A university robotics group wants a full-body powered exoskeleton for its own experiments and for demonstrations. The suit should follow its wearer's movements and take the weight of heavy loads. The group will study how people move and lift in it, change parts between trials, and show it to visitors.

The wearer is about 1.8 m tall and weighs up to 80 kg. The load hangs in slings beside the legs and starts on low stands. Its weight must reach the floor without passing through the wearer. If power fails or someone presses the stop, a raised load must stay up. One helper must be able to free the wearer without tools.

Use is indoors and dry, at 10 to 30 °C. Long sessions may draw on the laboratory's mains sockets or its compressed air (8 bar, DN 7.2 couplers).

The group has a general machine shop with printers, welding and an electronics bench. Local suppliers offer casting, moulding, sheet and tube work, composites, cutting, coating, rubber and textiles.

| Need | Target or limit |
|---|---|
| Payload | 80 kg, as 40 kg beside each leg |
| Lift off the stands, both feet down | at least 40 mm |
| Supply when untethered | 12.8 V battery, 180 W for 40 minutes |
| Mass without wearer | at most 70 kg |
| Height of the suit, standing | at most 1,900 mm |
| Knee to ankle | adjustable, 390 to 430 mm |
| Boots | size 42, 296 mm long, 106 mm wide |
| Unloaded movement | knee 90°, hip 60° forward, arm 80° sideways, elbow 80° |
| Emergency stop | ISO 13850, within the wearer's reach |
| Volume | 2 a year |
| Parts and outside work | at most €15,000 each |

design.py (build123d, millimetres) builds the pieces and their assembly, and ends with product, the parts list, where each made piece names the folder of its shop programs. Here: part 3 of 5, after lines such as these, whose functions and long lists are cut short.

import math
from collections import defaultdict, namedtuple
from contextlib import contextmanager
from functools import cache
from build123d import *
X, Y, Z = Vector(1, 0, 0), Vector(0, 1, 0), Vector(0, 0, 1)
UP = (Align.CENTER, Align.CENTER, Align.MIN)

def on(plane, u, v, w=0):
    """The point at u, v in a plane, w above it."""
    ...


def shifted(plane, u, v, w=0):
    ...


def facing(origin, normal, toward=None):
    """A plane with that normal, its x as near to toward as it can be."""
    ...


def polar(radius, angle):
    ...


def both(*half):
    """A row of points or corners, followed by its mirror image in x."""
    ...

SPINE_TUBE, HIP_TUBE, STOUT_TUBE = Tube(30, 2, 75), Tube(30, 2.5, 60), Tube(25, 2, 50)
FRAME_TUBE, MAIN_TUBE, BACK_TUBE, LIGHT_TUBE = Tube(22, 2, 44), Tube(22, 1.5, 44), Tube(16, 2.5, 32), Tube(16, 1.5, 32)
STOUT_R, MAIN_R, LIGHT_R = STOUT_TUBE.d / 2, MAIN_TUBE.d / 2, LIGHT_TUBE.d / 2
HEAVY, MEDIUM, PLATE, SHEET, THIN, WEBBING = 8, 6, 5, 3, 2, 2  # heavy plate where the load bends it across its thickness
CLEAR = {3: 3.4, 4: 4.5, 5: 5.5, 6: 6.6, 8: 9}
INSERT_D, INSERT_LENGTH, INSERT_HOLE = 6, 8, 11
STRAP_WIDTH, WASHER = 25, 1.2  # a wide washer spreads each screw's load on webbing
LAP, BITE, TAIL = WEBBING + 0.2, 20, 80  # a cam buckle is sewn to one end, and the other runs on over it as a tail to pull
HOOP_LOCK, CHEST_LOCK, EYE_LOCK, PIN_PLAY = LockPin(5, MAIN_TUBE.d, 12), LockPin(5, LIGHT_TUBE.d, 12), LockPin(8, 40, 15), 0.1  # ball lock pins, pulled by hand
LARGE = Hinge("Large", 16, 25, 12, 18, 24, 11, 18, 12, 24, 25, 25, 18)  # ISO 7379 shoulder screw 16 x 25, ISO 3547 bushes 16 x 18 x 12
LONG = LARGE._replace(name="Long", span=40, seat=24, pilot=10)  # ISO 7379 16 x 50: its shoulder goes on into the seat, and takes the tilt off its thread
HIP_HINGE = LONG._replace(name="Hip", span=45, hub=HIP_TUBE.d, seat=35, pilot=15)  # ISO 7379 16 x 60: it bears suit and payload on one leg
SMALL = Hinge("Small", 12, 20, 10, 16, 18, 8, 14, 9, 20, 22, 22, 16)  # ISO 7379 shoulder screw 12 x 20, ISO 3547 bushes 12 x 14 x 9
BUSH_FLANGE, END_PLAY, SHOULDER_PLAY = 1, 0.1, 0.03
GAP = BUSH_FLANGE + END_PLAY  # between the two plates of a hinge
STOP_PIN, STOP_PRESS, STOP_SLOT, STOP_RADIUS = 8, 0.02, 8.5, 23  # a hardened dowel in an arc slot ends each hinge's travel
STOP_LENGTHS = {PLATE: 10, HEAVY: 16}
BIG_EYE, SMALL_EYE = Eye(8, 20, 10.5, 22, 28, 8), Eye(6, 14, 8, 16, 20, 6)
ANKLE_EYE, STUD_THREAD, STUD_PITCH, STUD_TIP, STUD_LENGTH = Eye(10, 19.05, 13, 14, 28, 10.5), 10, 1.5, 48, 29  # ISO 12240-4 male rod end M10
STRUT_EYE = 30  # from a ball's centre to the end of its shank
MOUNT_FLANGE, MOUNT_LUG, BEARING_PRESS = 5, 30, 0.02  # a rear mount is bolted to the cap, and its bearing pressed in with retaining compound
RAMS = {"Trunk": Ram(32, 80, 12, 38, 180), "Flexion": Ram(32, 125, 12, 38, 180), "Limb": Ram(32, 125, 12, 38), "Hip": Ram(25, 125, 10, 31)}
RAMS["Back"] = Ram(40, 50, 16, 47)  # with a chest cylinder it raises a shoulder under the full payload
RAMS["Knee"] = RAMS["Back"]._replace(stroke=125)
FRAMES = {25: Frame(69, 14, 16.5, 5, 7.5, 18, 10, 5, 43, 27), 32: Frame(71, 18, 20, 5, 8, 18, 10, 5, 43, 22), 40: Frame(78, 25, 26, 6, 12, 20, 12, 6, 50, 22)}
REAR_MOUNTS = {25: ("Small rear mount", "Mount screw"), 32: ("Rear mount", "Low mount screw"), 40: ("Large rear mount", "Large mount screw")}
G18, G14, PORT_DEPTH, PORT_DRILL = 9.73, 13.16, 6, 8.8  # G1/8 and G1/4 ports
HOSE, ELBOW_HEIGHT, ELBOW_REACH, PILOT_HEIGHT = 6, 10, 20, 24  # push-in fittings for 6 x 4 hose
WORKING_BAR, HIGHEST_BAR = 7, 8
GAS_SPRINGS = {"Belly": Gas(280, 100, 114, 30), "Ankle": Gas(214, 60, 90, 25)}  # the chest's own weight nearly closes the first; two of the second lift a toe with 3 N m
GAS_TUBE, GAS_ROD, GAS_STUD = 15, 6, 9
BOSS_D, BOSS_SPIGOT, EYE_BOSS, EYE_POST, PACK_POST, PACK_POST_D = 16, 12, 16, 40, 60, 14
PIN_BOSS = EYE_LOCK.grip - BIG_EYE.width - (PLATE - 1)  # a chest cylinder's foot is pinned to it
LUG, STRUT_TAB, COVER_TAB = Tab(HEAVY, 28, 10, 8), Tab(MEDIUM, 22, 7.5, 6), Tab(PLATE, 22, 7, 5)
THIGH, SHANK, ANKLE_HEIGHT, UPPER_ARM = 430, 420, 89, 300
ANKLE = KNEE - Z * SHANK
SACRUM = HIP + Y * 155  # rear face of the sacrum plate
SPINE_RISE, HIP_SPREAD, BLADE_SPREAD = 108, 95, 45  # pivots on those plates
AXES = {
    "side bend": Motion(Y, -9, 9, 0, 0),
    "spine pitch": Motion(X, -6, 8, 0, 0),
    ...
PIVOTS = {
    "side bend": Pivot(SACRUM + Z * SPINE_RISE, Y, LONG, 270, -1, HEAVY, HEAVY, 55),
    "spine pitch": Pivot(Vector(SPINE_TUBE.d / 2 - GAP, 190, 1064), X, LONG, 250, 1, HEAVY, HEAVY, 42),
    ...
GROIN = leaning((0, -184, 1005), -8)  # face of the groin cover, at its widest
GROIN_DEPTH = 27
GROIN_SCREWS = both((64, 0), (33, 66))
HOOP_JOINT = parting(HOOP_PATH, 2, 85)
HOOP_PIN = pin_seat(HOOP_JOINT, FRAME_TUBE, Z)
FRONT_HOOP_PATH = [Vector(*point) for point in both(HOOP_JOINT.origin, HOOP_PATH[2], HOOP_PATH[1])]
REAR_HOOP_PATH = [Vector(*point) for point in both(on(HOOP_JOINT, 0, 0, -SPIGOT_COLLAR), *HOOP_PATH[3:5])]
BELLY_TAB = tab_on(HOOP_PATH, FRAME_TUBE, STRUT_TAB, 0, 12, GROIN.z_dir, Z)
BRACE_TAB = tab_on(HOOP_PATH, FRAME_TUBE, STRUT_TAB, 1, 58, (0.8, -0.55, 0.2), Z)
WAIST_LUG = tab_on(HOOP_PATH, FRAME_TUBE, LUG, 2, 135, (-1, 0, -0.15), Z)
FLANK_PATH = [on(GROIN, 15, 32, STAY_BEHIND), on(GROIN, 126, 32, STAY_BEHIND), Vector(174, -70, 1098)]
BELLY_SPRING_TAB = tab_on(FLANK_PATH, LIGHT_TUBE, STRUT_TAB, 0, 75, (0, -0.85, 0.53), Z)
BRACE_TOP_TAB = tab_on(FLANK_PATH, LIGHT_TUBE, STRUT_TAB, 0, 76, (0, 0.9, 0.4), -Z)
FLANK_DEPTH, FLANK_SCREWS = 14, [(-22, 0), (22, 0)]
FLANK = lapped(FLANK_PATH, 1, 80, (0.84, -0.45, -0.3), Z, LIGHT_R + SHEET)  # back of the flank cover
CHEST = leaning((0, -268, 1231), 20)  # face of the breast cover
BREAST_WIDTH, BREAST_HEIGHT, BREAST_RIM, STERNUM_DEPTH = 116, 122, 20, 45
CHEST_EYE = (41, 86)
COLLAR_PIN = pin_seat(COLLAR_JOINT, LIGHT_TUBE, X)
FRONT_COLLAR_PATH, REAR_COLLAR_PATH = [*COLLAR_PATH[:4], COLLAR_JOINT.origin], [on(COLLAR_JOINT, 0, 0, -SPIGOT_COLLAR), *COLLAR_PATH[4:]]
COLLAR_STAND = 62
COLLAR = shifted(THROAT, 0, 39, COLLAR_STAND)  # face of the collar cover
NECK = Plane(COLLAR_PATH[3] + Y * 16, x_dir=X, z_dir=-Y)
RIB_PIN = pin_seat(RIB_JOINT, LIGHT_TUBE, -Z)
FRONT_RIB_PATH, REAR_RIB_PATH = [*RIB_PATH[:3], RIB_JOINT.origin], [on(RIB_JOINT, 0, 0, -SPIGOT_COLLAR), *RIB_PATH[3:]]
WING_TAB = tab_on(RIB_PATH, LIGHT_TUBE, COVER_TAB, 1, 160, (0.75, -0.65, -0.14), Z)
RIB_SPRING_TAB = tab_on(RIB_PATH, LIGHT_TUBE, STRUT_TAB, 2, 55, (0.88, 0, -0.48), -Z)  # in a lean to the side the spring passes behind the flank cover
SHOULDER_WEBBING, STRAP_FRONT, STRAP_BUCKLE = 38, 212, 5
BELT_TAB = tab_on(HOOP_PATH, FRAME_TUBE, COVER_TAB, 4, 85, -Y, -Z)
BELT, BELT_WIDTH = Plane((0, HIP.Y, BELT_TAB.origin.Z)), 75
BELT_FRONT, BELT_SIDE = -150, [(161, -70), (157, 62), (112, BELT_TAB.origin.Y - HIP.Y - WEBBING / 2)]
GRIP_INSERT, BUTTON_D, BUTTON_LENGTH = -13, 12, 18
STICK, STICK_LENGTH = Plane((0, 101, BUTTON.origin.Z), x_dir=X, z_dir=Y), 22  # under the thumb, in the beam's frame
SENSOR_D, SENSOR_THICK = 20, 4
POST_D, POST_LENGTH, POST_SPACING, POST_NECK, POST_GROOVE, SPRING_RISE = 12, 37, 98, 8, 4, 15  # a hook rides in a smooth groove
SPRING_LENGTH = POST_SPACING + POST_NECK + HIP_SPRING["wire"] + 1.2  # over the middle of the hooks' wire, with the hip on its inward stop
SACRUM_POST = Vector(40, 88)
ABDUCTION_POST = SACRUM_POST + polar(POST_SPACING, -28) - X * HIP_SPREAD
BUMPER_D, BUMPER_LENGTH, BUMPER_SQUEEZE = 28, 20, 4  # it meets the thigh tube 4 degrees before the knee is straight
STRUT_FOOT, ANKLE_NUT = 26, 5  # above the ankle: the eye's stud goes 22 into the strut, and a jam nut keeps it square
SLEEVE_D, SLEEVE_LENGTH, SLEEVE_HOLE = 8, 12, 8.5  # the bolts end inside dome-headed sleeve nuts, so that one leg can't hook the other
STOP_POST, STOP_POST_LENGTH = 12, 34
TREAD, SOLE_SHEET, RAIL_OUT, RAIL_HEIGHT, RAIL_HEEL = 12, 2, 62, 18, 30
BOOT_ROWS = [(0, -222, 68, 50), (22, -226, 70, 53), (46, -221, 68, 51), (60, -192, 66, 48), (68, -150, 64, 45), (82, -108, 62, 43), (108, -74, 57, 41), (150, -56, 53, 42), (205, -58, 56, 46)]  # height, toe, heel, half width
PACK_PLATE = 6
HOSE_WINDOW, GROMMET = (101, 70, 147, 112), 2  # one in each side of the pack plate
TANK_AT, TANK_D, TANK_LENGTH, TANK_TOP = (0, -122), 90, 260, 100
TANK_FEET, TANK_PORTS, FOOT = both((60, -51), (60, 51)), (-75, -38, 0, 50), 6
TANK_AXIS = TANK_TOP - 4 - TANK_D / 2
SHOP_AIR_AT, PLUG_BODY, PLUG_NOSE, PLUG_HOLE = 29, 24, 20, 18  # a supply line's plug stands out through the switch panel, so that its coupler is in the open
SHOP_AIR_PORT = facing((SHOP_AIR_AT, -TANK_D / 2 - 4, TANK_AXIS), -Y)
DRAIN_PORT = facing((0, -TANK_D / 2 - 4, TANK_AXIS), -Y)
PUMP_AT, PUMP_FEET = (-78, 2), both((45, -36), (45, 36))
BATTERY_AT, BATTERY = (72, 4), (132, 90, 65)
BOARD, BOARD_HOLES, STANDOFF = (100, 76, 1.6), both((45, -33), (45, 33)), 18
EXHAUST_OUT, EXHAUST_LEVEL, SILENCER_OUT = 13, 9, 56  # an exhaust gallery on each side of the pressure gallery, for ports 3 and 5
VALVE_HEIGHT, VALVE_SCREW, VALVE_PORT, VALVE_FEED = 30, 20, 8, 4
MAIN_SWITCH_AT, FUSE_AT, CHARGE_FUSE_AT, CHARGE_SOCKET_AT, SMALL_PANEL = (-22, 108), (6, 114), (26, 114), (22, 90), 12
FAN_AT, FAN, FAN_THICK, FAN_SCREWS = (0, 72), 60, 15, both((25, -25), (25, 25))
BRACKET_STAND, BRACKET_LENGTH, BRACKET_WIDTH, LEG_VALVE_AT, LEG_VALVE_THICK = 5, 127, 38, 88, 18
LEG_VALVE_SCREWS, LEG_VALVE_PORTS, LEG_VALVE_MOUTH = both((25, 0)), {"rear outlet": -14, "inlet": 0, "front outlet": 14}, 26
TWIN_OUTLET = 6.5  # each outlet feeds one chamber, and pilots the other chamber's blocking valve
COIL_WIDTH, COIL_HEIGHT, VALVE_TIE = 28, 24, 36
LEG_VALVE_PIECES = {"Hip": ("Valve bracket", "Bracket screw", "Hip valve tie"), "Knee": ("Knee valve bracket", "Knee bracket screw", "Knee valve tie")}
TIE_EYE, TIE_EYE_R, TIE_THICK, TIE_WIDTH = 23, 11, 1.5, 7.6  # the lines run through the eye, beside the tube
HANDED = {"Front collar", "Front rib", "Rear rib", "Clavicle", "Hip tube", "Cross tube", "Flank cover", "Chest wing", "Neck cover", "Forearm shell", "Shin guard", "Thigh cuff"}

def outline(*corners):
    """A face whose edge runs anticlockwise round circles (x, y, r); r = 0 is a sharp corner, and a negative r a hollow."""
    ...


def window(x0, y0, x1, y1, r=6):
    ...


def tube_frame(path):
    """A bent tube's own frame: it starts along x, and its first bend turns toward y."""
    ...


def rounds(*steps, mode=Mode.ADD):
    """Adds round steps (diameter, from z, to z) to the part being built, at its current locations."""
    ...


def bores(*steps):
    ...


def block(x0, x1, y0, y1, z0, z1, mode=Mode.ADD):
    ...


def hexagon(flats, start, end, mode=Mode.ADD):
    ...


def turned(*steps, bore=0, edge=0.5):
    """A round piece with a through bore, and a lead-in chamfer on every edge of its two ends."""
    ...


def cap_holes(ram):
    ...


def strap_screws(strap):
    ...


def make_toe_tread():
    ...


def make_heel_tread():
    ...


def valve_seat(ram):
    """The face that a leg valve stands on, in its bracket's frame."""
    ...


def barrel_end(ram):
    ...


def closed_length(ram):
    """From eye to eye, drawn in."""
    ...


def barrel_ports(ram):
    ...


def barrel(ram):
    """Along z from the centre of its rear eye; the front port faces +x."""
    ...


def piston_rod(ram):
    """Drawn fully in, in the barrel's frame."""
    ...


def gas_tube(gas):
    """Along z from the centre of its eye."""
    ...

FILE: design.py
def gas_rod(gas):
    """Drawn fully out, in the tube's frame."""
    piston = STRUT_EYE + gas.tube - 6
    return turned((GAS_TUBE - 2.1, piston - 5, piston), (GAS_ROD, piston, gas.extended - STRUT_EYE + GAS_STUD))


def make_trunk_cylinder_barrel():
    return barrel(RAMS["Trunk"])


def make_trunk_cylinder_rod():
    return piston_rod(RAMS["Trunk"])


def make_back_cylinder_barrel():
    return barrel(RAMS["Back"])


def make_back_cylinder_rod():
    return piston_rod(RAMS["Back"])


def make_flexion_cylinder_barrel():
    return barrel(RAMS["Flexion"])


def make_flexion_cylinder_rod():
    return piston_rod(RAMS["Flexion"])


def make_limb_cylinder_barrel():
    return barrel(RAMS["Limb"])


def make_limb_cylinder_rod():
    return piston_rod(RAMS["Limb"])


def make_knee_cylinder_barrel():
    return barrel(RAMS["Knee"])


def make_knee_cylinder_rod():
    return piston_rod(RAMS["Knee"])


def make_hip_cylinder_barrel():
    return barrel(RAMS["Hip"])


def make_hip_cylinder_rod():
    return piston_rod(RAMS["Hip"])


def make_belly_spring_tube():
    return gas_tube(GAS_SPRINGS["Belly"])


def make_belly_spring_rod():
    return gas_rod(GAS_SPRINGS["Belly"])


def make_ankle_spring_tube():
    return gas_tube(GAS_SPRINGS["Ankle"])


def make_ankle_spring_rod():
    return gas_rod(GAS_SPRINGS["Ankle"])


def make_elbow_fitting():
    with BuildPart() as elbow:
        rounds((G18, -PORT_DEPTH, 0), (11, 3, ELBOW_HEIGHT + 6.5))
        hexagon(13, 0, 3)
        hexagon(7, ELBOW_HEIGHT + 6.5, ELBOW_HEIGHT + 8.5)  # the needle's lock nut, stem and knob
        rounds((3.5, ELBOW_HEIGHT + 8, ELBOW_HEIGHT + 10), (7, ELBOW_HEIGHT + 9.5, ELBOW_HEIGHT + 12))
        with Locations(Plane((0, 0, ELBOW_HEIGHT), z_dir=X)):
            rounds((12, 0, ELBOW_REACH - 2), (10, 0, ELBOW_REACH))
            bores((HOSE + 0.2, 4, ELBOW_REACH), (3.5, 0, 4))
        bores((4, -PORT_DEPTH, ELBOW_HEIGHT + 2.5))
    return elbow.part


def make_pipe_elbow():
    with BuildPart() as elbow:
        rounds((G18, -PORT_DEPTH, 0))
        block(-6, 6, -6, 6, 0, ELBOW_HEIGHT + 6)
        with Locations(Plane((0, 0, ELBOW_HEIGHT), z_dir=X)):
            rounds((10, 0, ELBOW_REACH), (13, 9, ELBOW_REACH))
            bores((HOSE + 0.2, 4, ELBOW_REACH), (3.5, 0, 4))
        bores((4, -PORT_DEPTH, ELBOW_HEIGHT + 2.5))
    return elbow.part


def make_blocking_valve():
    """A pilot-operated check valve. Air passes freely from the lower mouth into the chamber, and leaves, metered by the needle, only while the upper mouth has pressure."""
    with BuildPart() as valve:
        rounds((G18, -PORT_DEPTH, 0), (16, 3, PILOT_HEIGHT + 7), (4, PILOT_HEIGHT, PILOT_HEIGHT + 12), (9, PILOT_HEIGHT + 10, PILOT_HEIGHT + 14))
        hexagon(17, 0, 3)
        with Locations(*[Plane((0, 0, z), z_dir=X) for z in (ELBOW_HEIGHT, PILOT_HEIGHT)]):
            rounds((12, 0, ELBOW_REACH - 2), (10, 0, ELBOW_REACH))
            bores((HOSE + 0.2, 4, ELBOW_REACH), (3.5, 0, 4))
        bores((4, -PORT_DEPTH, ELBOW_HEIGHT + 2.5))
    return valve.part


def make_leg_valve():
    """The inlet and the two twin outlets face up, and two silencers -y."""
    with BuildPart() as valve:
        block(-30, 30, -13.5, 13.5, 0, LEG_VALVE_THICK)
        chamfer(valve.edges().filter_by(Axis.X), 1)
        with Locations(*[(x, y) for x in LEG_VALVE_PORTS.values() for y in ((-TWIN_OUTLET, TWIN_OUTLET) if x else (0,))]):
            rounds((12, LEG_VALVE_THICK, LEG_VALVE_MOUTH))
            bores((HOSE + 0.2, LEG_VALVE_MOUTH - 14, LEG_VALVE_MOUTH))
        with Locations(*[Plane((x, 0, LEG_VALVE_THICK / 2), z_dir=-Y) for x in (-15, 15)]):
            rounds((10, 13, 21))
        with Locations(*LEG_VALVE_SCREWS):
            Hole(CLEAR[3] / 2)
    return valve.part


def make_leg_valve_coil():
    with BuildPart() as coil:
        block(30, 68, -COIL_WIDTH / 2, COIL_WIDTH / 2, 0.5, COIL_HEIGHT)
        chamfer(coil.edges(), 1)
        with Locations(Plane((0, 0, 10), z_dir=X)):
            rounds((13, 68, 74))
    return coil.part


def make_bank_valve():
    """Stands on the manifold, fed and exhausted through its base; the two outlets face up."""
    with BuildPart() as valve:
        block(-6.5, 6.5, -26, 26, 0, VALVE_HEIGHT)
        block(-6, 6, -50, 50, 3, VALVE_HEIGHT - 2)  # the two coils
        with Locations((0, -VALVE_PORT), (0, VALVE_PORT)):
            rounds((11, VALVE_HEIGHT, VALVE_HEIGHT + 6))
            bores((HOSE + 0.2, VALVE_HEIGHT - 8, VALVE_HEIGHT + 6))
        with Locations((0, -VALVE_SCREW), (0, VALVE_SCREW)):
            Hole(CLEAR[3] / 2)
        with Locations((0, -EXHAUST_OUT), (0, 0), (0, EXHAUST_OUT)):
            bores((VALVE_FEED, 0, 10))
    return valve.part


# ================================================================ Bought: air supply and electrics
def make_air_tank():
    with BuildPart() as tank:
        with BuildSketch(Plane.XY.offset(TANK_AXIS)):
            SlotOverall(TANK_LENGTH, TANK_D)
            SlotOverall(TANK_LENGTH - 5, TANK_D - 5, mode=Mode.SUBTRACT)
            split(bisect_by=Plane.XZ)
        revolve(axis=Axis((0, 0, TANK_AXIS), X))
        with Locations(*[Plane((end * TANK_LENGTH / 2, 0, TANK_AXIS), z_dir=X * end) for end in (1, -1)]):
            rounds((16, -5, 2))
        for x, y in TANK_FEET[1:3]:
            block(x - 8, x + 8, -y - 6, y + 6, 0, FOOT)
            block(x - 8, x + 8, -12, 12, FOOT, FOOT + 2)
        with Locations(*TANK_FEET):
            bores((CLEAR[4], 0, FOOT))
        with Locations(*[(x, 0, TANK_TOP) for x in TANK_PORTS], SHOP_AIR_PORT, DRAIN_PORT):
            rounds((18, -8, 0))
            bores((G18, -10, 0))
    return tank.part


PUMP_OUTLET = Plane((-45, -26, 96), z_dir=-Y)


def make_compressor():
    with BuildPart() as pump:
        block(-55, 55, -42, 42, 0, FOOT)
        block(-66, -24, -26, 26, FOOT, 64)  # crankcase
        with Locations(Plane((0, 0, 33), z_dir=X)):
            rounds((56, -24, 62), (30, 62, 68))  # motor
        with Locations((-45, 0)):
            rounds((32, 64, 88), *((44, z, z + 2) for z in (68, 74, 80)))  # finned cylinder
        block(-64, -26, -19, 19, 88, 104)
        with Locations(PUMP_OUTLET):
            rounds((12, -8, 0))
            bores((HOSE + 0.2, -14, 0))
        with Locations(*PUMP_FEET):
            bores((CLEAR[4], 0, FOOT))
    return pump.part


REGULATOR_OUTLET = Plane((28, 0, 24), z_dir=X)


def make_regulator():
    with BuildPart() as regulator:
        rounds((G18, -PORT_DEPTH, 0))
        hexagon(14, 0, 6)
        block(-20, 20, -16, 16, 6, 42)
        with Locations(Plane((0, 0, 24), z_dir=Y)):
            rounds((26, 16, 44), (30, -46, -16))  # knob above, filter bowl below
        with Locations(REGULATOR_OUTLET):
            rounds((12, -8, 0))
            bores((HOSE + 0.2, -14, 0))
    return regulator.part


def port_device(d, height):
    with BuildPart() as device:
        rounds((G18, -PORT_DEPTH, 0), (d, 7, height), (d / 2, height, height + 6))
        hexagon(d + 1, 0, 7)
    return device.part


def make_relief_valve():
    return port_device(13, 28)


def make_pressure_sensor():
    return port_device(20, 36)


def make_shop_air_plug():
    with BuildPart() as plug:
        rounds((G18, -PORT_DEPTH, 0), (10, 0, PLUG_BODY + PLUG_NOSE), (12, 0, PLUG_BODY + 6), (12, PLUG_BODY + 10, PLUG_BODY + 14))
        hexagon(14, 0, PLUG_BODY)
    return plug.part


def make_drain_valve():
    with BuildPart() as valve:
        rounds((G18, -PORT_DEPTH, 0), (6, 8, 13))
        hexagon(13, 0, 8)
    return valve.part

DUMP_INLET = Plane((0, -19, 20), z_dir=-Y)


def make_dump_valve():
    with BuildPart() as valve:
        rounds((G14, -9, 0))
        hexagon(17, 0, 6)
        block(-9, 9, -13, 13, 6, 34)
        block(-9, 9, -11, 11, 34, 60)  # coil
        with Locations(DUMP_INLET):
            rounds((12, -6, 0))
            bores((HOSE + 0.2, -14, 0))
    return valve.part


BRANCH_OUTLETS = [Plane((18, 0, z), z_dir=X) for z in (15, 29)]


def make_branch_fitting():
    with BuildPart() as branch:
        rounds((G18, -PORT_DEPTH, 0), (15, 8, 37))
        hexagon(14, 0, 8)
        with Locations(*BRANCH_OUTLETS):
            rounds((12, -18, 0))
            bores((HOSE + 0.2, -18, 0))
        bores((6, -PORT_DEPTH, 34))
    return branch.part


def make_gallery_plug():
    with BuildPart() as plug:
        add(turned((G14, -9, 0), (18, 0, 3)))
        hexagon(6, -3, 3, Mode.SUBTRACT)
    return plug.part


def make_exhaust_plug():
    with BuildPart() as plug:
        add(turned((G18, -PORT_DEPTH - 2, 0)))
        hexagon(5, -4, 0, Mode.SUBTRACT)
    return plug.part


def make_silencer():
    with BuildPart() as silencer:
        rounds((G18, -PORT_DEPTH, 0), (11, 4, 9))
        hexagon(13, 0, 4)
        bores((6, -PORT_DEPTH, 7))
    return silencer.part


def make_battery():
    with BuildPart() as battery:
        Box(*BATTERY, align=UP)
        fillet(battery.edges().filter_by(Axis.X), 6)
    return battery.part


def make_relay():
    with BuildPart() as relay:
        block(-8, 8, -8, 8, 0, FOOT)
        block(8, 36, -13, 13, 0, 26)
        Hole(CLEAR[4] / 2)
    return relay.part


def make_fan():
    with BuildPart() as fan:
        extrude(outline(*window(-FAN / 2, -FAN / 2, FAN / 2, FAN / 2, 4)), amount=FAN_THICK, dir=Z)
        Hole(FAN / 2 - 2)
        for d in (47, 36):
            rounds((d, FAN_THICK - 2, FAN_THICK))
            bores((d - 3, FAN_THICK - 2, FAN_THICK))
        rounds((25, 1, FAN_THICK))
        with PolarLocations(0, 4, 45):
            block(0, FAN / 2, -1, 1, FAN_THICK - 2, FAN_THICK)
        with Locations(*FAN_SCREWS):
            Hole(CLEAR[4] / 2)
    return fan.part


def make_stop_button():
    return turned((22, -40, 0), (29, 0, 8), (18, 8, 18), (40, 18, 30), edge=2)


def make_main_switch():
    with BuildPart() as switch:
        add(turned((22, -40, 0), (29, 0, 8), edge=1))
        block(-3, 3, -13, 13, 8, 20)
    return switch.part


def make_fuse_holder():
    return turned((10, -30, -14), (SMALL_PANEL, -14, 0), (15, 0, 3), (12, 3, 9))


def make_charge_socket():
    with BuildPart() as socket:
        add(turned((10, -18.5, -14), (SMALL_PANEL, -14, 0), (13.8, 0, 2)))
        bores((6.3, -8, 2))
        rounds((2.45, -8, 0))
    return socket.part


def make_grip_button():
    return turned((BUTTON_D, -BUTTON_LENGTH, 0), (BUTTON_D + 3, 0, 2), (9, 2, 4))


def make_thumb_stick():
    return turned((BUTTON_D, -STICK_LENGTH, 0), (BUTTON_D + 5, 0, 2), (5, 2, 7), (12, 7, 11), edge=1)


def make_force_sensor():
    return turned((SENSOR_D, 0, SENSOR_THICK))


def make_knee_sensor():
    return turned((SENSOR_D, 0, SENSOR_THICK))


def make_knee_magnet():
    """Magnetised across its diameter, so that its field turns with the shank."""
    return turned((10, 0, 3), edge=0.2)


def buckle(width, length):
    jaw = (LAP + WEBBING) / 2 - 0.2
    with BuildPart() as clasp:
        block(-length / 2, length / 2, -width / 2 - 3, width / 2 + 3, -jaw - 2, jaw + 3)
        chamfer(clasp.edges().filter_by(Axis.Z), 2)
        block(4 - length / 2, length / 2 - 4, 1 - width / 2, width / 2 - 1, jaw, jaw + 5)
        block(-length / 2, length / 2, -width / 2 - 0.5, width / 2 + 0.5, -jaw, jaw, Mode.SUBTRACT)
    return clasp.part


def make_boot():
    with BuildPart() as boot:
        for inset, rows, mode in ((0, BOOT_ROWS, Mode.ADD), (4, BOOT_ROWS[1:], Mode.SUBTRACT)):
            for height, toe, heel, half in rows:
                with BuildSketch(Plane((0, (toe + heel) / 2 + inset, height))):
                    SlotOverall(heel - toe - 4 * inset, 2 * (half - inset), rotation=90)
            loft(ruled=True, mode=mode)
        for (z0, y0, *_), (z1, y1, *_) in zip(BOOT_ROWS[5:], BOOT_ROWS[6:]):  # laces
            for share, slant in ((0.17, 10), (0.5, -10), (0.83, 10)):
                with Locations(Location((0, y0 + (y1 - y0) * share + 2, z0 + (z1 - z0) * share), (0, slant, 0))):
                    Box(44, 9, 3.5)
    return boot.part


# ================================================================ Bought: bushes and fasteners
def bush(size):
    with BuildPart() as piece:
        add(turned((size.bore, BUSH_FLANGE - size.bush, 0), (size.flange, 0, BUSH_FLANGE), bore=size.pin + 0.03, edge=0.2))
        fillet(piece.edges().filter_by(GeomType.CIRCLE).filter_by_position(Axis.Z, 0, 0).sort_by(SortBy.RADIUS)[0], BUSH_FLANGE)
    return piece.part


def shoulder_screw(size):
    shoulder = size.pilot + size.span
    top = shoulder + size.head_height
    with BuildPart() as screw:
        add(turned((size.thread, -size.thread_length, 0), (size.pin - SHOULDER_PLAY, 0, shoulder), (size.head, shoulder, top), edge=0.8))
        hexagon(size.pin / 2, top - 5, top, Mode.SUBTRACT)
    return screw.part


def cap_screw(d, length):
    head, key = {3: (5.5, 2.5), 4: (7, 3), 5: (8.5, 4), 6: (10, 5), 8: (13, 6)}[d]
    with BuildPart() as screw:
        add(turned((d, -length, 0), (head, 0, d), edge=d / 10))
        hexagon(key, d / 2, d, Mode.SUBTRACT)
    return screw.part


def button_screw(length, d=5):
    head, key = {5: (9.5, 3), 6: (10.5, 4), 10: (17.5, 6)}[d]
    with BuildPart() as screw:
        rounds((d, -length, 0), (head, 0, 0.55 * d))
        fillet(screw.edges().sort_by(Axis.Z)[-1], 0.46 * d)
        hexagon(key, 1, 0.55 * d, Mode.SUBTRACT)
    return screw.part


def nut(d, flats, height, collar=0):
    with BuildPart() as piece:
        hexagon(flats, 0, height)
        if collar:
            rounds((flats - 1, height, height + collar))
        Hole(d / 2)
    return piece.part


def lock_pin(pin):
    """Its two balls stand out behind the work until the button in its head is pressed."""
    with BuildPart() as piece:
        add(turned((pin.d - 0.05, -pin.grip - 6, 0), (pin.head - 3, 0, 10), (pin.head, 10, 15), (pin.head / 2, 15, 18), edge=0.8))
        with Locations(*both((pin.d / 2 - 0.6, 0, -pin.grip - 0.9))):
            Sphere(1, rotation=(0, 90, 0))
    return piece.part


def make_hoop_lock_pin():
    return lock_pin(HOOP_LOCK)


def make_chest_lock_pin():
    return lock_pin(CHEST_LOCK)


def make_eye_lock_pin():
    return lock_pin(EYE_LOCK)


def make_set_screw():
    with BuildPart() as screw:
        add(turned((5, -10, 0)))
        hexagon(2.5, -3, 0, Mode.SUBTRACT)
    return screw.part


def cable_tie(tube):
    """Drawn tight round a tube at the origin and the lines beside it."""
    with BuildPart() as tie:
        for grow, mode in ((TIE_THICK, Mode.ADD), (0, Mode.SUBTRACT)):
            extrude(outline((0, 0, tube.d / 2 + grow), (TIE_EYE, 0, TIE_EYE_R + grow)), amount=TIE_WIDTH / 2, both=True, mode=mode)
        block(TIE_EYE + TIE_EYE_R + 0.5, TIE_EYE + TIE_EYE_R + 6, -4, 4, -5, 5)
    return tie.part


def valve_tie(ram):
    """Drawn tight round a barrel at the origin and the bracket and coil in front of it."""
    top, side, out = valve_seat(ram).origin.X + COIL_HEIGHT - 1, COIL_WIDTH / 2 - 1, ram.outside / 2 + BRACKET_STAND
    corners = [(0, 0, (ram.outside - 2.5) / 2), (out, 2 - BRACKET_WIDTH / 2, 2.5), (top, -side, 1), (top, side, 1), (out, BRACKET_WIDTH / 2 - 2, 2.5)]
    with BuildPart() as tie:
        for grow, mode in ((1.2, Mode.ADD), (0, Mode.SUBTRACT)):
            extrude(outline(*((x, y, r + grow) for x, y, r in corners)), amount=3.6 / 2, both=True, mode=mode)
        block(top + 1.5, top + 6, side - 7, side - 1, -3, 3)
    return tie.part


def make_hip_valve_tie():
    return valve_tie(RAMS["Hip"])


def make_knee_valve_tie():
    return valve_tie(RAMS["Knee"])


def make_knee_bumper():
    return turned((BUMPER_D, 0, BUMPER_LENGTH), bore=STOP_POST + 0.1)


def make_grommet():
    x0, y0, x1, y1 = HOSE_WINDOW
    with BuildPart() as grommet:
        for grow, start, end, mode in ((0, 0, PACK_PLATE, Mode.ADD), (GROMMET, -GROMMET, 0, Mode.ADD), (-GROMMET, -GROMMET, PACK_PLATE, Mode.SUBTRACT)):
            with BuildSketch(Plane.XY.offset(start)):
                RectangleRounded(x1 - x0 + 2 * grow, y1 - y0 + 2 * grow, 6 + grow)
            extrude(amount=end - start, mode=mode)
    return grommet.part


def tube_cap(tube):
    bore = tube.d - 2 * tube.wall
    with BuildPart() as cap:
        rounds((bore - 1.5, -8, 0), (tube.d, 0, 3))
        fillet(cap.edges().sort_by(Axis.Z)[-1], 2)
        rounds(*((bore + 0.6, -z, 1 - z) for z in (3.5, 6.5)))  # ribs that squeeze into the bore
    return cap.part


def make_standoff():
    with BuildPart() as standoff:
        hexagon(5.5, 0, STANDOFF)
        rounds((3, -6, 0))
        bores((3, STANDOFF - 7, STANDOFF))
    return standoff.part


def make_large_bush():
    return bush(LARGE)


def make_small_bush():
    return bush(SMALL)


def make_large_pivot_screw():
    return shoulder_screw(LARGE)


def make_long_pivot_screw():
    return shoulder_screw(LONG)


def make_hip_pivot_screw():
    return shoulder_screw(HIP_HINGE)


def make_small_pivot_screw():
    return shoulder_screw(SMALL)


def make_short_dowel():
    return turned((STOP_PIN, 0, STOP_LENGTHS[PLATE]))


def make_long_dowel():
    return turned((STOP_PIN, 0, STOP_LENGTHS[HEAVY]))


def make_eye_screw():
    return cap_screw(8, 30)


def make_pack_screw():
    return cap_screw(8, 20)


def make_strut_screw():
    return cap_screw(6, 22)


def make_strut_bolt():
    return button_screw(16, 6)


def make_spring_bolt():
    return button_screw(35, 6)


def make_ankle_screw():
    return button_screw(30, ANKLE_EYE.bore)


def make_mount_screw():
    return cap_screw(5, 12)


def make_low_mount_screw():
    return button_screw(12)


def make_large_mount_screw():
    return cap_screw(6, 16)


def make_bracket_screw():
    return cap_screw(5, 10)


def make_knee_bracket_screw():
    return cap_screw(6, 12)


def make_belly_screw():
    return cap_screw(6, 10)


def make_foot_screw():
    return cap_screw(4, 12)


def make_clamp_screw():
    return cap_screw(4, 8)


def make_fan_screw():
    return cap_screw(4, 20)


def make_manifold_screw():
    return cap_screw(4, 30)


def make_bank_valve_screw():
    return cap_screw(3, 35)


def make_leg_valve_screw():
    return cap_screw(3, 22)


def make_board_screw():
    return cap_screw(3, 6)


def make_cover_screw():
    return button_screw(12)


def make_long_cover_screw():
    return button_screw(30)


def make_beam_screw():
    with BuildPart() as screw:
        add(turned((5, -40, 1)))
        hexagon(8, 0, 3.5)
    return screw.part


def make_breast_screw():
    return button_screw(50)


def make_strap_screw():
    return button_screw(8)


def make_tread_screw():
    return button_screw(20)


def make_groin_bolt():
    return button_screw(40)


def make_cover_bolt():
    return button_screw(35)


def make_wide_washer():
    return turned((15, 0, WASHER), bore=5.3, edge=0)


def make_lock_nut():
    return nut(5, 8, 4.7, 1.5)


def make_strut_nut():
    with BuildPart() as sleeve:
        rounds((SLEEVE_D, -SLEEVE_LENGTH, 0), (14, 0, 3))
        fillet(sleeve.edges().sort_by(Axis.Z)[-1], 2.6)
        bores((6, -SLEEVE_LENGTH, 0))
        hexagon(4, 0.8, 3, Mode.SUBTRACT)
    return sleeve.part


def make_ankle_jam_nut():
    return nut(STUD_THREAD, 16, ANKLE_NUT)


def make_jam_nut():
    return nut(FRAMES[32].thread, 16, FRAMES[32].jam_nut)


def make_back_jam_nut():
    return nut(FRAMES[40].thread, 18, FRAMES[40].jam_nut)


def make_nose_nut():
    return nut(22, 27, 6)


def make_panel_nut():
    return nut(SMALL_PANEL, 14, 2.5)


def make_belt_buckle():
    return buckle(BELT_WIDTH, 60)


def make_shoulder_buckle():
    return buckle(SHOULDER_WEBBING, 2 * BITE)


def make_leg_buckle():
    return buckle(STRAP_WIDTH, 2 * BITE)


def make_stout_tube_cap():
    return tube_cap(STOUT_TUBE)


def make_cable_tie():
    return cable_tie(MAIN_TUBE)


def make_wide_cable_tie():
    return cable_tie(STOUT_TUBE)


def make_hip_cable_tie():
    return cable_tie(HIP_TUBE)


def make_spine_cap():
    return tube_cap(SPINE_TUBE)


def make_light_tube_cap():
    return tube_cap(LIGHT_TUBE)


def make_insert():
    return turned((INSERT_D, -INSERT_LENGTH, 0), bore=5, edge=0)


# ================================================================ Putting it together
places = defaultdict(list)  # where the copies of each piece stand
bodies = defaultdict(list)
joins, joints, loops, stops, bends, springs, drives, cables, order = [], [], [], [], [], [], [], [], []
benches = [order]  # the steps being written: the suit's own, or those of a group built aside
slotted, pinned = {}, {}  # the two plates of each hinge
ends, guides, tubes = {}, {}, {}  # where lines end, the frames that their ways are given in, and the tube that they are tied to on each link

ARM_OUT = {"shoulder abduction": 40}
FOOT_UP = {**ARM_OUT, "hip abduction": 14, "knee": 60, "hip flexion": 50}
ROOM = {  # what moves out of the way before a hinge can run through its whole range
    "shoulder rotation": {"shoulder abduction": 12},
    "elbow": {"shoulder abduction": 12},
    "hip abduction": ARM_OUT,
    "hip rotation": ARM_OUT,
    "hip flexion": {**ARM_OUT, "hip abduction": 12, "hip rotation": 18, "knee": 60},
    "knee": {**ARM_OUT, "hip abduction": 6},
    "ankle pitch": FOOT_UP,
    "ankle roll": FOOT_UP,
}


def named(side, name):
    return f"{'left' if side > 0 else 'right'} {name}"


def hinge_plane(joint, lift=0):
    """The plane in which the plates of a hinge are drawn, lift from the seat's face toward the hub."""
    pivot = PIVOTS[joint]
    plane = Plane.YZ if pivot.way.X else Plane.XZ if pivot.way.Y else Plane.XY
    return Plane(pivot.at + pivot.way * lift, x_dir=plane.x_dir, z_dir=plane.z_dir)


def seat_plane(joint):
    return hinge_plane(joint, -PIVOTS[joint].seat_plate / 2)


def hub_plane(joint):
    return hinge_plane(joint, GAP + PIVOTS[joint].hub_plate / 2)


def stride_angle(joint, side):
    return AXES[joint].left if side > 0 else AXES[joint].right


def stride_turn(joint, side):
    motion, (x, y, z) = AXES[joint], PIVOTS[joint].at if joint in PIVOTS else ANKLE
    axis = (motion.axis.X, side * motion.axis.Y, side * motion.axis.Z)
    return Pos(side * x, y, z) * Location((0, 0, 0), axis, stride_angle(joint, side)) * Pos(-side * x, -y, -z)


def sole_height(side):
    frame = Location()
    for joint in ("hip abduction", "hip rotation", "hip flexion", "knee", "ankle pitch", "ankle roll"):
        frame *= stride_turn(joint, side)
    frame *= Pos(side * ANKLE.X, ANKLE.Y, ANKLE.Z - ANKLE_HEIGHT + TREAD / 2)
    return min((frame * tread).bounding_box().min.Z for tread in (make_toe_tread(), make_heel_tread()))


class Link:
    """One rigid body."""

    def __init__(self, name, frame, side=1):
        self.name, self.frame, self.side = name, frame, side

    def sides(self):
        return [Link(self.name, self.frame, side) for side in (1, -1)]

    def point(self, point):
        return (self.frame * Pos(self.side * point.X, point.Y, point.Z)).position

    def way(self, way):
        return self.point(Vector(way)) - self.point(Vector())

    def child(self, name, joint, central=False):
        """The next link outward, and the hinge that carries it."""
        kind, motion = joint, AXES[joint]
        angle = stride_angle(joint, self.side)
        at = self.point(PIVOTS[joint].at if joint in PIVOTS else ANKLE)
        axis = self.way(motion.axis) * self.side
        name, joint = (name, joint) if central else (named(self.side, name), named(self.side, joint))
        joints.append({"name": joint, "type": "hinge", "on": self.name, "moves": name, "at": at, "axis": axis, "range": [motion.low - angle, motion.high - angle]})
        if kind in ROOM:
            joints[-1]["after"] = {named(self.side, other): value - stride_angle(other, self.side) for other, value in ROOM[kind].items()}
        return Link(name, self.frame * stride_turn(kind, self.side), self.side)

    def put(self, piece, plane, way=None, travel=40, mirror="y", along=False, **joined):
        """Places a copy, which comes in from way; mirror is the piece's own axis that turns round on the right side; along puts it in with the copy before."""
        if piece in HANDED:
            piece = named(self.side, piece).capitalize()
        x_dir, z_dir = (self.way(way) * (self.side if mirror == axis else 1) for axis, way in (("x", plane.x_dir), ("z", plane.z_dir)))
        places[piece].append(Plane(self.point(plane.origin), x_dir=x_dir, z_dir=z_dir).location)
        copy = f"{piece}-{len(places[piece])}"
        bodies[self.name].append(copy)
        if along:
            benches[-1][-1]["put"].append(copy)
        else:
            benches[-1].append({"put": [copy], "from": self.way(way or plane.z_dir), "travel": travel})
        for how, others in joined.items():
            joins.extend([copy, other, how] for other in ([others] if isinstance(others, str) else others))
        return copy

    @contextmanager
    def aside(self, way, travel=30, name=None):
        """What is put inside this block is built on the bench, and then brought in from way."""
        benches.append([])
        yield
        order.append({"group": name or self.name, "steps": benches.pop()})
        benches[-1].append({"put": [f"@{name or self.name}"], "from": self.way(way), "travel": travel})

    def flat(self, piece, plane, way=None, travel=20, **joined):
        return self.put(piece, plane, way, travel, mirror="z", **joined)

    def tube(self, piece, path, way, **joined):
        return self.flat(piece, tube_frame(path), way, **joined)

    def cap(self, piece, path, tube):
        self.put(piece, facing(path[-1], path[-1] - path[-2]), travel=9, press=tube)

    def tab(self, size, face, tube):
        piece = {LUG: "Cylinder lug", STRUT_TAB: "Strut tab", COVER_TAB: "Cover tab"}[size]
        self.put(piece, face.offset(-size.thick / 2), travel=10, weld=tube)
        return self, face

    def boss(self, length, plane, at, way, host, thick=PLATE, piece=None):
        """Welds a stand-off into a plate, and gives the face that its eye is bolted to."""
        foot = facing(on(plane, *at) + way * (thick / 2), way)
        self.put(piece or {PIN_BOSS: "Pin boss", EYE_BOSS: "Eye boss", EYE_POST: "Eye post", PACK_POST: "Pack post"}[length], foot, travel=10, weld=host)
        return self, foot.offset(length)

    def hinge_part(self, part, joint, lift, sense=1, way=None, travel=25, **joined):
        pivot = PIVOTS[joint]
        size = LARGE if pivot.size.pin == LARGE.pin and part == "bush" else pivot.size
        return self.put(f"{size.name} {part}", facing(pivot.at + pivot.way * lift, pivot.way * sense), way, travel, **joined)

    def seat(self, joint, host, *beside):
        slotted[joint, self.side] = self, host
        return self.hinge_part("seat", joint, 0, way=-PIVOTS[joint].way, travel=8, weld=[host, *beside])

    def hub(self, joint, host, *beside):
        pinned[joint, self.side] = self, host
        return self.hinge_part("hub", joint, GAP, travel=8, weld=[host, *beside])

    def bushes(self, joint, hub_copy):
        self.hinge_part("bush", joint, GAP, -1, travel=14, press=hub_copy)
        self.hinge_part("bush", joint, PIVOTS[joint].size.span - GAP, travel=14, press=hub_copy)

    def close(self, joint):
        """Screws a hinge together and drives in its stop dowel, wet with retaining compound."""
        pivot, (seat_link, slot_plate), (hub_link, pin_plate) = PIVOTS[joint], slotted[joint, self.side], pinned[joint, self.side]
        screw = seat_link.hinge_part("pivot screw", joint, -pivot.size.pilot, travel=60 if joint == "shoulder flexion" else pivot.size.span + pivot.size.pilot + pivot.size.thread_length + 2)
        if pivot.stop is not None:
            at = on(hinge_plane(joint, GAP + pivot.hub_plate - STOP_LENGTHS[pivot.hub_plate]), *polar(pivot.radius, pivot.stop))
            dowel = hub_link.put("Long dowel" if pivot.hub_plate == HEAVY else "Short dowel", facing(at, pivot.way), travel=12, press=pin_plate)
            self.stopped([dowel, slot_plate], [dowel, slot_plate])
        return screw

    def stopped(self, *pairs):
        hinge = next(entry for entry in joints if entry["moves"] == self.name)
        stops.extend({"joint": hinge["name"], "at": end, "between": pair} for end, pair in zip(hinge["range"], pairs))

    def tie(self, piece, plane, host):
        benches[-1][-1] = {"put": [self.put(piece, plane, tie=host)], "in_place": "tied"}

    def screws(self, piece, plane, points, travel=15):
        for point in points:
            self.put(piece, shifted(plane, *point), travel=travel)

    def cover(self, piece, face, points, depth, grip, mirror="y", travel=14):
        """A cover with inserts in its back, and the screws that hold it from behind through grip of plate."""
        behind = [facing(on(face, *point, -depth), -face.z_dir) for point in points]
        with self.aside(face.z_dir, name=named(self.side, piece.lower())):
            cover = self.put(piece, face, mirror=mirror)
            for spot in behind:
                self.put("Insert", spot, travel=12, press=cover)
        for spot in behind:
            self.put("Cover screw", spot.offset(grip), travel=travel)
        return cover

    def spigot(self, piece, joint, pin, tube):
        self.put(piece, facing(joint.origin, joint.z_dir, pin.z_dir), travel=20, weld=tube)

    def strap_screw(self, face, through=None):
        """A screw and a wide washer on webbing; where it goes through a thin wall, a lock nut behind."""
        self.put("Wide washer", face, travel=5)
        self.put("Cover screw" if through else "Strap screw", face.offset(WASHER), travel=14)
        if through:
            self.put("Lock nut", facing(on(face, 0, 0, -WEBBING - through), -face.z_dir), travel=10)

    def strap(self, strap, plane, through=None, **joined):
        pieces = ((f"{strap.name} buckle strap", 1), (f"{strap.name} strap", -1))
        halves = [self.flat(piece, Plane(plane.origin, x_dir=X * out, z_dir=plane.z_dir * out), plane.y_dir, 25, **joined) for piece, out in pieces]
        for screw in strap_screws(strap):
            self.strap_screw(Plane(plane.location * screw.location), through)
        self.put("Leg buckle", facing(on(plane, 0, strap.crown + LAP / 2), plane.y_dir), travel=8, sew=halves[0])

    def posed(self, plane):
        return Plane(self.point(plane.origin), x_dir=self.way(plane.x_dir), z_dir=self.way(plane.z_dir))

    def end(self, name, mouth):
        """Names the place where a hose or lead ends; it leaves along z."""
        ends[name] = self.name, self.posed(mouth)

    def sensor(self, name, plane, lead, host):
        self.put("Force sensor", plane, travel=10, glue=host)
        out = facing(plane.origin, plane.z_dir, lead)
        self.end(named(self.side, name), facing(on(out, SENSOR_D / 2, 0, SENSOR_THICK / 2), out.x_dir))


def ball_centres(mounts, size):
    """The plane at the middle of the ball on each mount, with z along its bolt."""
    return [link.posed(face).offset(size.width / 2) for link, face in mounts]


def fit_eye(piece, link, mount, centre, shank, way=None, **joined):
    """A ball eye, screwed on the way its shank points, or a bearing that comes from way. Its ball belongs to the link that it is bolted to."""
    link.put(piece, facing(centre.origin, shank, centre.z_dir), way or -shank, 22, **joined)
    Link(mount[0].name, Location()).put(f"{piece} ball", centre, along=True)


def bolt_eyes(mounts, size):
    for link, face in mounts:
        link.put({BIG_EYE: "Eye screw", SMALL_EYE: "Strut screw", ANKLE_EYE: "Ankle screw"}[size], face.offset(size.width), travel=size.width + 14)


def telescope(name, mounts, size, shortest, stroke):
    """The two links of a cylinder or gas spring, with their ball joints and their slide."""
    rear, front = ball_centres(mounts, size)
    line = front.origin - rear.origin
    outer, inner = Link(f"{name} barrel", Location()), Link(f"{name} rod", Location())
    joints.append({"name": f"{name} eye", "type": "ball", "on": mounts[0][0].name, "moves": outer.name, "at": rear.origin, "axis": rear.z_dir})
    joints.append({"name": f"{name} stroke", "type": "slide", "on": outer.name, "moves": inner.name, "at": rear.origin, "axis": line.normalized(), "range": [shortest - line.length, shortest + stroke - line.length]})
    loops.append({"between": [inner.name, mounts[1][0].name], "type": "ball", "at": front.origin, "axis": front.z_dir})
    return outer, inner, rear, front, line.normalized()


def way_in(rear, front):
    """A cylinder comes off both of its mounting faces this way."""
    if rear.z_dir.dot(front.z_dir) < -0.999:  # from behind, between two faces that look at each other
        return facing(rear.origin, rear.z_dir, facing(rear.origin, front.origin - rear.origin, Y).x_dir).x_dir
    return (rear.z_dir + front.z_dir if rear.z_dir.dot(front.z_dir) > -0.5 else rear.z_dir.cross(front.z_dir)).normalized()


def squared(frame, toward):
    """The frame, turned about its z by the quarter turns that bring its x nearest to toward."""
    return max((Plane(frame.location * Rot(0, 0, 90 * k)) for k in range(4)), key=lambda plane: plane.x_dir.dot(toward))


def fit_leg_valve(name, kind, barrel_link, case, nose, hose_side):
    """A leg cylinder carries its own valve, on a bracket that is screwed to its front cap."""
    bracket_piece, screw_piece, tie_piece = LEG_VALVE_PIECES[kind]
    bracket = Plane(nose.origin, x_dir=nose.x_dir, z_dir=-nose.y_dir)
    valve = Plane(bracket.location * valve_seat(RAMS[kind]).location)
    barrel_link.put(bracket_piece, bracket, nose.z_dir, 180)
    barrel_link.screws(screw_piece, nose.offset(SHEET), cap_holes(RAMS[kind])[::2])
    barrel_link.put("Leg valve", valve)
    for turn in (0, 180):
        barrel_link.put("Leg valve coil", Plane(valve.location * Rot(0, 0, turn)), along=True)
    barrel_link.screws("Leg valve screw", valve.offset(LEG_VALVE_THICK), LEG_VALVE_SCREWS, 25)
    for along in (-VALVE_TIE, VALVE_TIE):
        barrel_link.tie(tie_piece, nose.offset(along - LEG_VALVE_AT), case)
    twin = math.copysign(TWIN_OUTLET, valve.y_dir.dot(hose_side))
    for port, along in LEG_VALVE_PORTS.items():
        barrel_link.end(f"{name} {port}", shifted(valve, along, twin if along else 0, LEG_VALVE_MOUTH))
        barrel_link.end(f"{name} {port} twin", shifted(valve, along, -twin, LEG_VALVE_MOUTH))
    barrel_link.end(f"{name} coils", shifted(valve, -58, 0, COIL_HEIGHT))


def cylinder(name, kind, mounts, port_side, hose_ways=(180, 155), valve_side=None, pinned_foot=False):
    """An air cylinder from the first mount to the second. Gives its two copies, its two eyes and its sizes."""
    ram, host = RAMS[kind], mounts[0][0]
    name, size, (mount_piece, screw_piece) = named(host.side, name), FRAMES[ram.bore], REAR_MOUNTS[ram.bore]
    outer, inner, rear, front, run = telescope(f"{name} cylinder", mounts, BIG_EYE, closed_length(ram), ram.stroke)
    lug = facing(rear.origin, run, rear.z_dir)
    frame = squared(lug, host.way(port_side))
    guides[name] = Link(outer.name, frame.location * Rot(0, 0, -90), host.side)
    with outer.aside(way_in(rear, front), 12, f"{name} cylinder"):
        case = outer.put(f"{kind} cylinder barrel", frame)
        rod = inner.put(f"{kind} cylinder rod", facing(front.origin - run * closed_length(ram), run), along=True)
        mount = outer.put(mount_piece, lug, -run, 10)
        outer.screws(screw_piece, facing(on(lug, 0, 0, size.eye - MOUNT_FLANGE), -run, lug.x_dir), cap_holes(ram), 45)
        fit_eye("Rear bearing", outer, mounts[0], rear, run, lug.x_dir, press=mount)
        for chamber, port, angle in zip(("rear", "front"), barrel_ports(ram), hose_ways):
            fitting = Plane(frame.location * port.location * Rot(0, 0, host.side * angle))
            outer.put("Blocking valve" if valve_side else "Elbow fitting", fitting, travel=10)
            for line, height in ((chamber, ELBOW_HEIGHT), (f"{chamber} pilot", PILOT_HEIGHT)):
                outer.end(f"{name} {line}", facing(on(fitting, ELBOW_REACH, 0, height), fitting.x_dir))
        if valve_side:
            fit_leg_valve(name, kind, outer, case, squared(frame, host.way(valve_side)).offset(barrel_end(ram)), fitting.x_dir + fitting.z_dir)
        inner.put("Back jam nut" if ram.bore == 40 else "Jam nut", facing(front.origin - run * (size.rod_end + size.jam_nut), run))
        fit_eye("Back rod end" if ram.bore == 40 else "Rod end", inner, mounts[1], front, -run)
    bolt_eyes(mounts[1:] if pinned_foot else mounts, BIG_EYE)
    return [case, rod], (rear.origin, front.origin), ram


def gas_spring(name, kind, mounts, travel=8, through_bolt=False):
    gas = GAS_SPRINGS[kind]
    name = named(mounts[0][0].side, name)
    outer, inner, rear, front, run = telescope(name, mounts, SMALL_EYE, gas.extended - gas.stroke, gas.stroke)
    with outer.aside(way_in(rear, front), travel, name):
        outer.put(f"{kind} spring tube", facing(rear.origin, run))
        inner.put(f"{kind} spring rod", facing(front.origin - run * gas.extended, run), along=True)
        fit_eye("Strut eye", outer, mounts[0], rear, run)
        fit_eye("Strut eye", inner, mounts[1], front, -run)
    bolt_eyes(mounts[1:] if through_bolt else mounts, SMALL_EYE)


def hip_spring(link, pelvis):
    """It is hooked into the grooves of a post on the hip link and one on the sacrum plate."""
    level = hinge_plane("hip abduction", GAP + HEAVY + SPRING_RISE)
    start, end = (body.point(on(level, post.X, post.Y)) for body, post in ((link, ABDUCTION_POST), (pelvis, SACRUM_POST - X * HIP_SPREAD)))
    line = facing(start, end - start, Z).offset(((end - start).length - SPRING_LENGTH) / 2)
    copy = Link(link.name, Location()).put("Hip spring", line, Y, 16)
    springs.append({"copy": copy, "from": [link.name, line.origin], "to": [pelvis.name, on(line, 0, 0, SPRING_LENGTH)]})


def drive(joint, speed, pushing=(), pulling=(), turn=0, **more):
    """A pulling piston loses its rod's area."""
    hinge, per_bar = next(entry for entry in joints if entry["name"] == joint), 0
    for rams, rod_side in ((pushing, 0), (pulling, 1)):
        for _, eyes, ram in rams:
            rear, front = (centre - hinge["at"] for centre in eyes)
            run = (front.rotate(Axis((0, 0, 0), hinge["axis"]), turn) - rear).normalized()
            per_bar += 0.1 * math.pi / 4 * (ram.bore**2 - rod_side * ram.rod**2) * abs(rear.cross(run).dot(hinge["axis"])) / 1000
    drives.append({"joint": joint, "by": [*pushing, *pulling][0][0], "rated": int(WORKING_BAR * per_bar), "peak": int(HIGHEST_BAR * per_bar), "speed": speed, **more})


def build_pelvis(pelvis):
    sacrum = pelvis.flat("Sacrum plate", Plane(SACRUM - Y * (HEAVY / 2), x_dir=X, z_dir=-Y))
    pelvis.seat("side bend", sacrum)
    for half in pelvis.sides():
        half.seat("hip abduction", sacrum)
        half.put("Spring post", facing(SACRUM + (SACRUM_POST.X, 1 - HEAVY, SACRUM_POST.Y), Y), travel=10, weld=sacrum)
    hoop = pelvis.tube("Rear hoop", REAR_HOOP_PATH, -Y, weld=sacrum)
    for half in pelvis.sides():
        half.tab(LUG, WAIST_LUG, hoop)
        half.tab(COVER_TAB, BELT_TAB, hoop)
        half.spigot("Hoop spigot", HOOP_JOINT, HOOP_PIN, hoop)
    belt = pelvis.flat("Belt", BELT, -Y, 20)
    pelvis.put("Belt buckle", facing(on(BELT, 0, BELT_FRONT - LAP / 2), -Y), travel=8, clamp=belt)
    for half in pelvis.sides():
        half.strap_screw(BELT_TAB.offset(WEBBING))


def build_belly(pelvis):
    """The front of the hoop, with the belly frame on it, slides off to let the wearer in."""
    with pelvis.aside(HOOP_JOINT.z_dir, 40, "belly"):
        hoop = pelvis.tube("Front hoop", FRONT_HOOP_PATH, -Y)
        for half in pelvis.sides():
            half.tab(STRUT_TAB, BELLY_TAB, hoop)
            half.tab(STRUT_TAB, BRACE_TAB, hoop)
        with pelvis.aside(GROIN.z_dir, name="belly frame"):
            belly, stays = pelvis.flat("Belly plate", GROIN.offset(-GROIN_DEPTH - SHEET / 2)), []
            for half in pelvis.sides():
                stay = half.tube("Flank stay", FLANK_PATH, -GROIN.z_dir, weld=belly)
                half.flat("Flank plate", FLANK.offset(-SHEET / 2), weld=stay)
                half.tab(STRUT_TAB, BELLY_SPRING_TAB, stay)
                half.tab(STRUT_TAB, BRACE_TOP_TAB, stay)
                stays.append(stay)
            for half, stay in zip(pelvis.sides(), stays):
                half.cap("Light tube cap", FLANK_PATH, stay)
        for half in pelvis.sides():
            half.put("Belly screw", BELLY_TAB.offset(SHEET))
            mounts = [(half, BRACE_TOP_TAB), (half, BRACE_TAB)]
            top, foot = ball_centres(mounts, SMALL_EYE)
            brace, run = Link(pelvis.name, Location()), (foot.origin - top.origin).normalized()
            with brace.aside(way_in(top, foot), 25, named(half.side, "brace")):
                brace.put("Brace rod", facing(foot.origin - run * (STRUT_EYE - GAS_STUD), run))
                fit_eye("Strut eye", brace, mounts[0], top, run)
                fit_eye("Strut eye", brace, mounts[1], foot, -run)
            bolt_eyes(mounts, SMALL_EYE)
            half.cover("Flank cover", FLANK.offset(FLANK_DEPTH), FLANK_SCREWS, FLANK_DEPTH, SHEET)
        pelvis.put("Groin cover", GROIN)
        for spot in GROIN_SCREWS:
            pelvis.put("Wide washer", shifted(GROIN, *spot, -1), travel=5)
            pelvis.put("Groin bolt", shifted(GROIN, *spot, WASHER - 1), travel=45)
            pelvis.put("Lock nut", facing(on(GROIN, *spot, -GROIN_DEPTH - SHEET), -GROIN.z_dir), travel=10)
    for half in pelvis.sides():
        half.put("Hoop lock pin", HOOP_PIN, travel=32, snap=hoop)

def build_chest(torso, mounts):
    """The front of the rib cage, without its covers. With eight lock pins pulled, it and the belly slide off together, and the belly springs stay between them."""
    sternum_plane = CHEST.offset(-STERNUM_DEPTH - PLATE / 2)
    with torso.aside(-Y, 40, "chest"):
        sternum, collars, ribs = torso.flat("Sternum plate", sternum_plane), [], []
        for half in torso.sides():
            mounts["chest", half.side] = half.boss(PIN_BOSS, sternum_plane, CHEST_EYE, CHEST.z_dir, sternum)
            mounts["pin boss", half.side] = bodies[torso.name][-1]
            ribs.append(half.tube("Front rib", FRONT_RIB_PATH, -CHEST.z_dir, weld=sternum))
            collars.append(half.tube("Front collar", FRONT_COLLAR_PATH, -CHEST.z_dir, weld=sternum))
            half.tab(COVER_TAB, WING_TAB, ribs[-1])
            half.tab(STRUT_TAB, RIB_SPRING_TAB, ribs[-1])
            half.flat("Neck post", NECK, Z, weld=collars[-1])
        torso.flat("Collar plate", COLLAR.offset(LIGHT_R + SHEET / 2 - COLLAR_STAND), weld=collars)
    for half, collar, rib in zip(torso.sides(), collars, ribs):
        half.put("Chest lock pin", COLLAR_PIN, travel=27, snap=collar)
        half.put("Chest lock pin", RIB_PIN, travel=27, snap=rib)
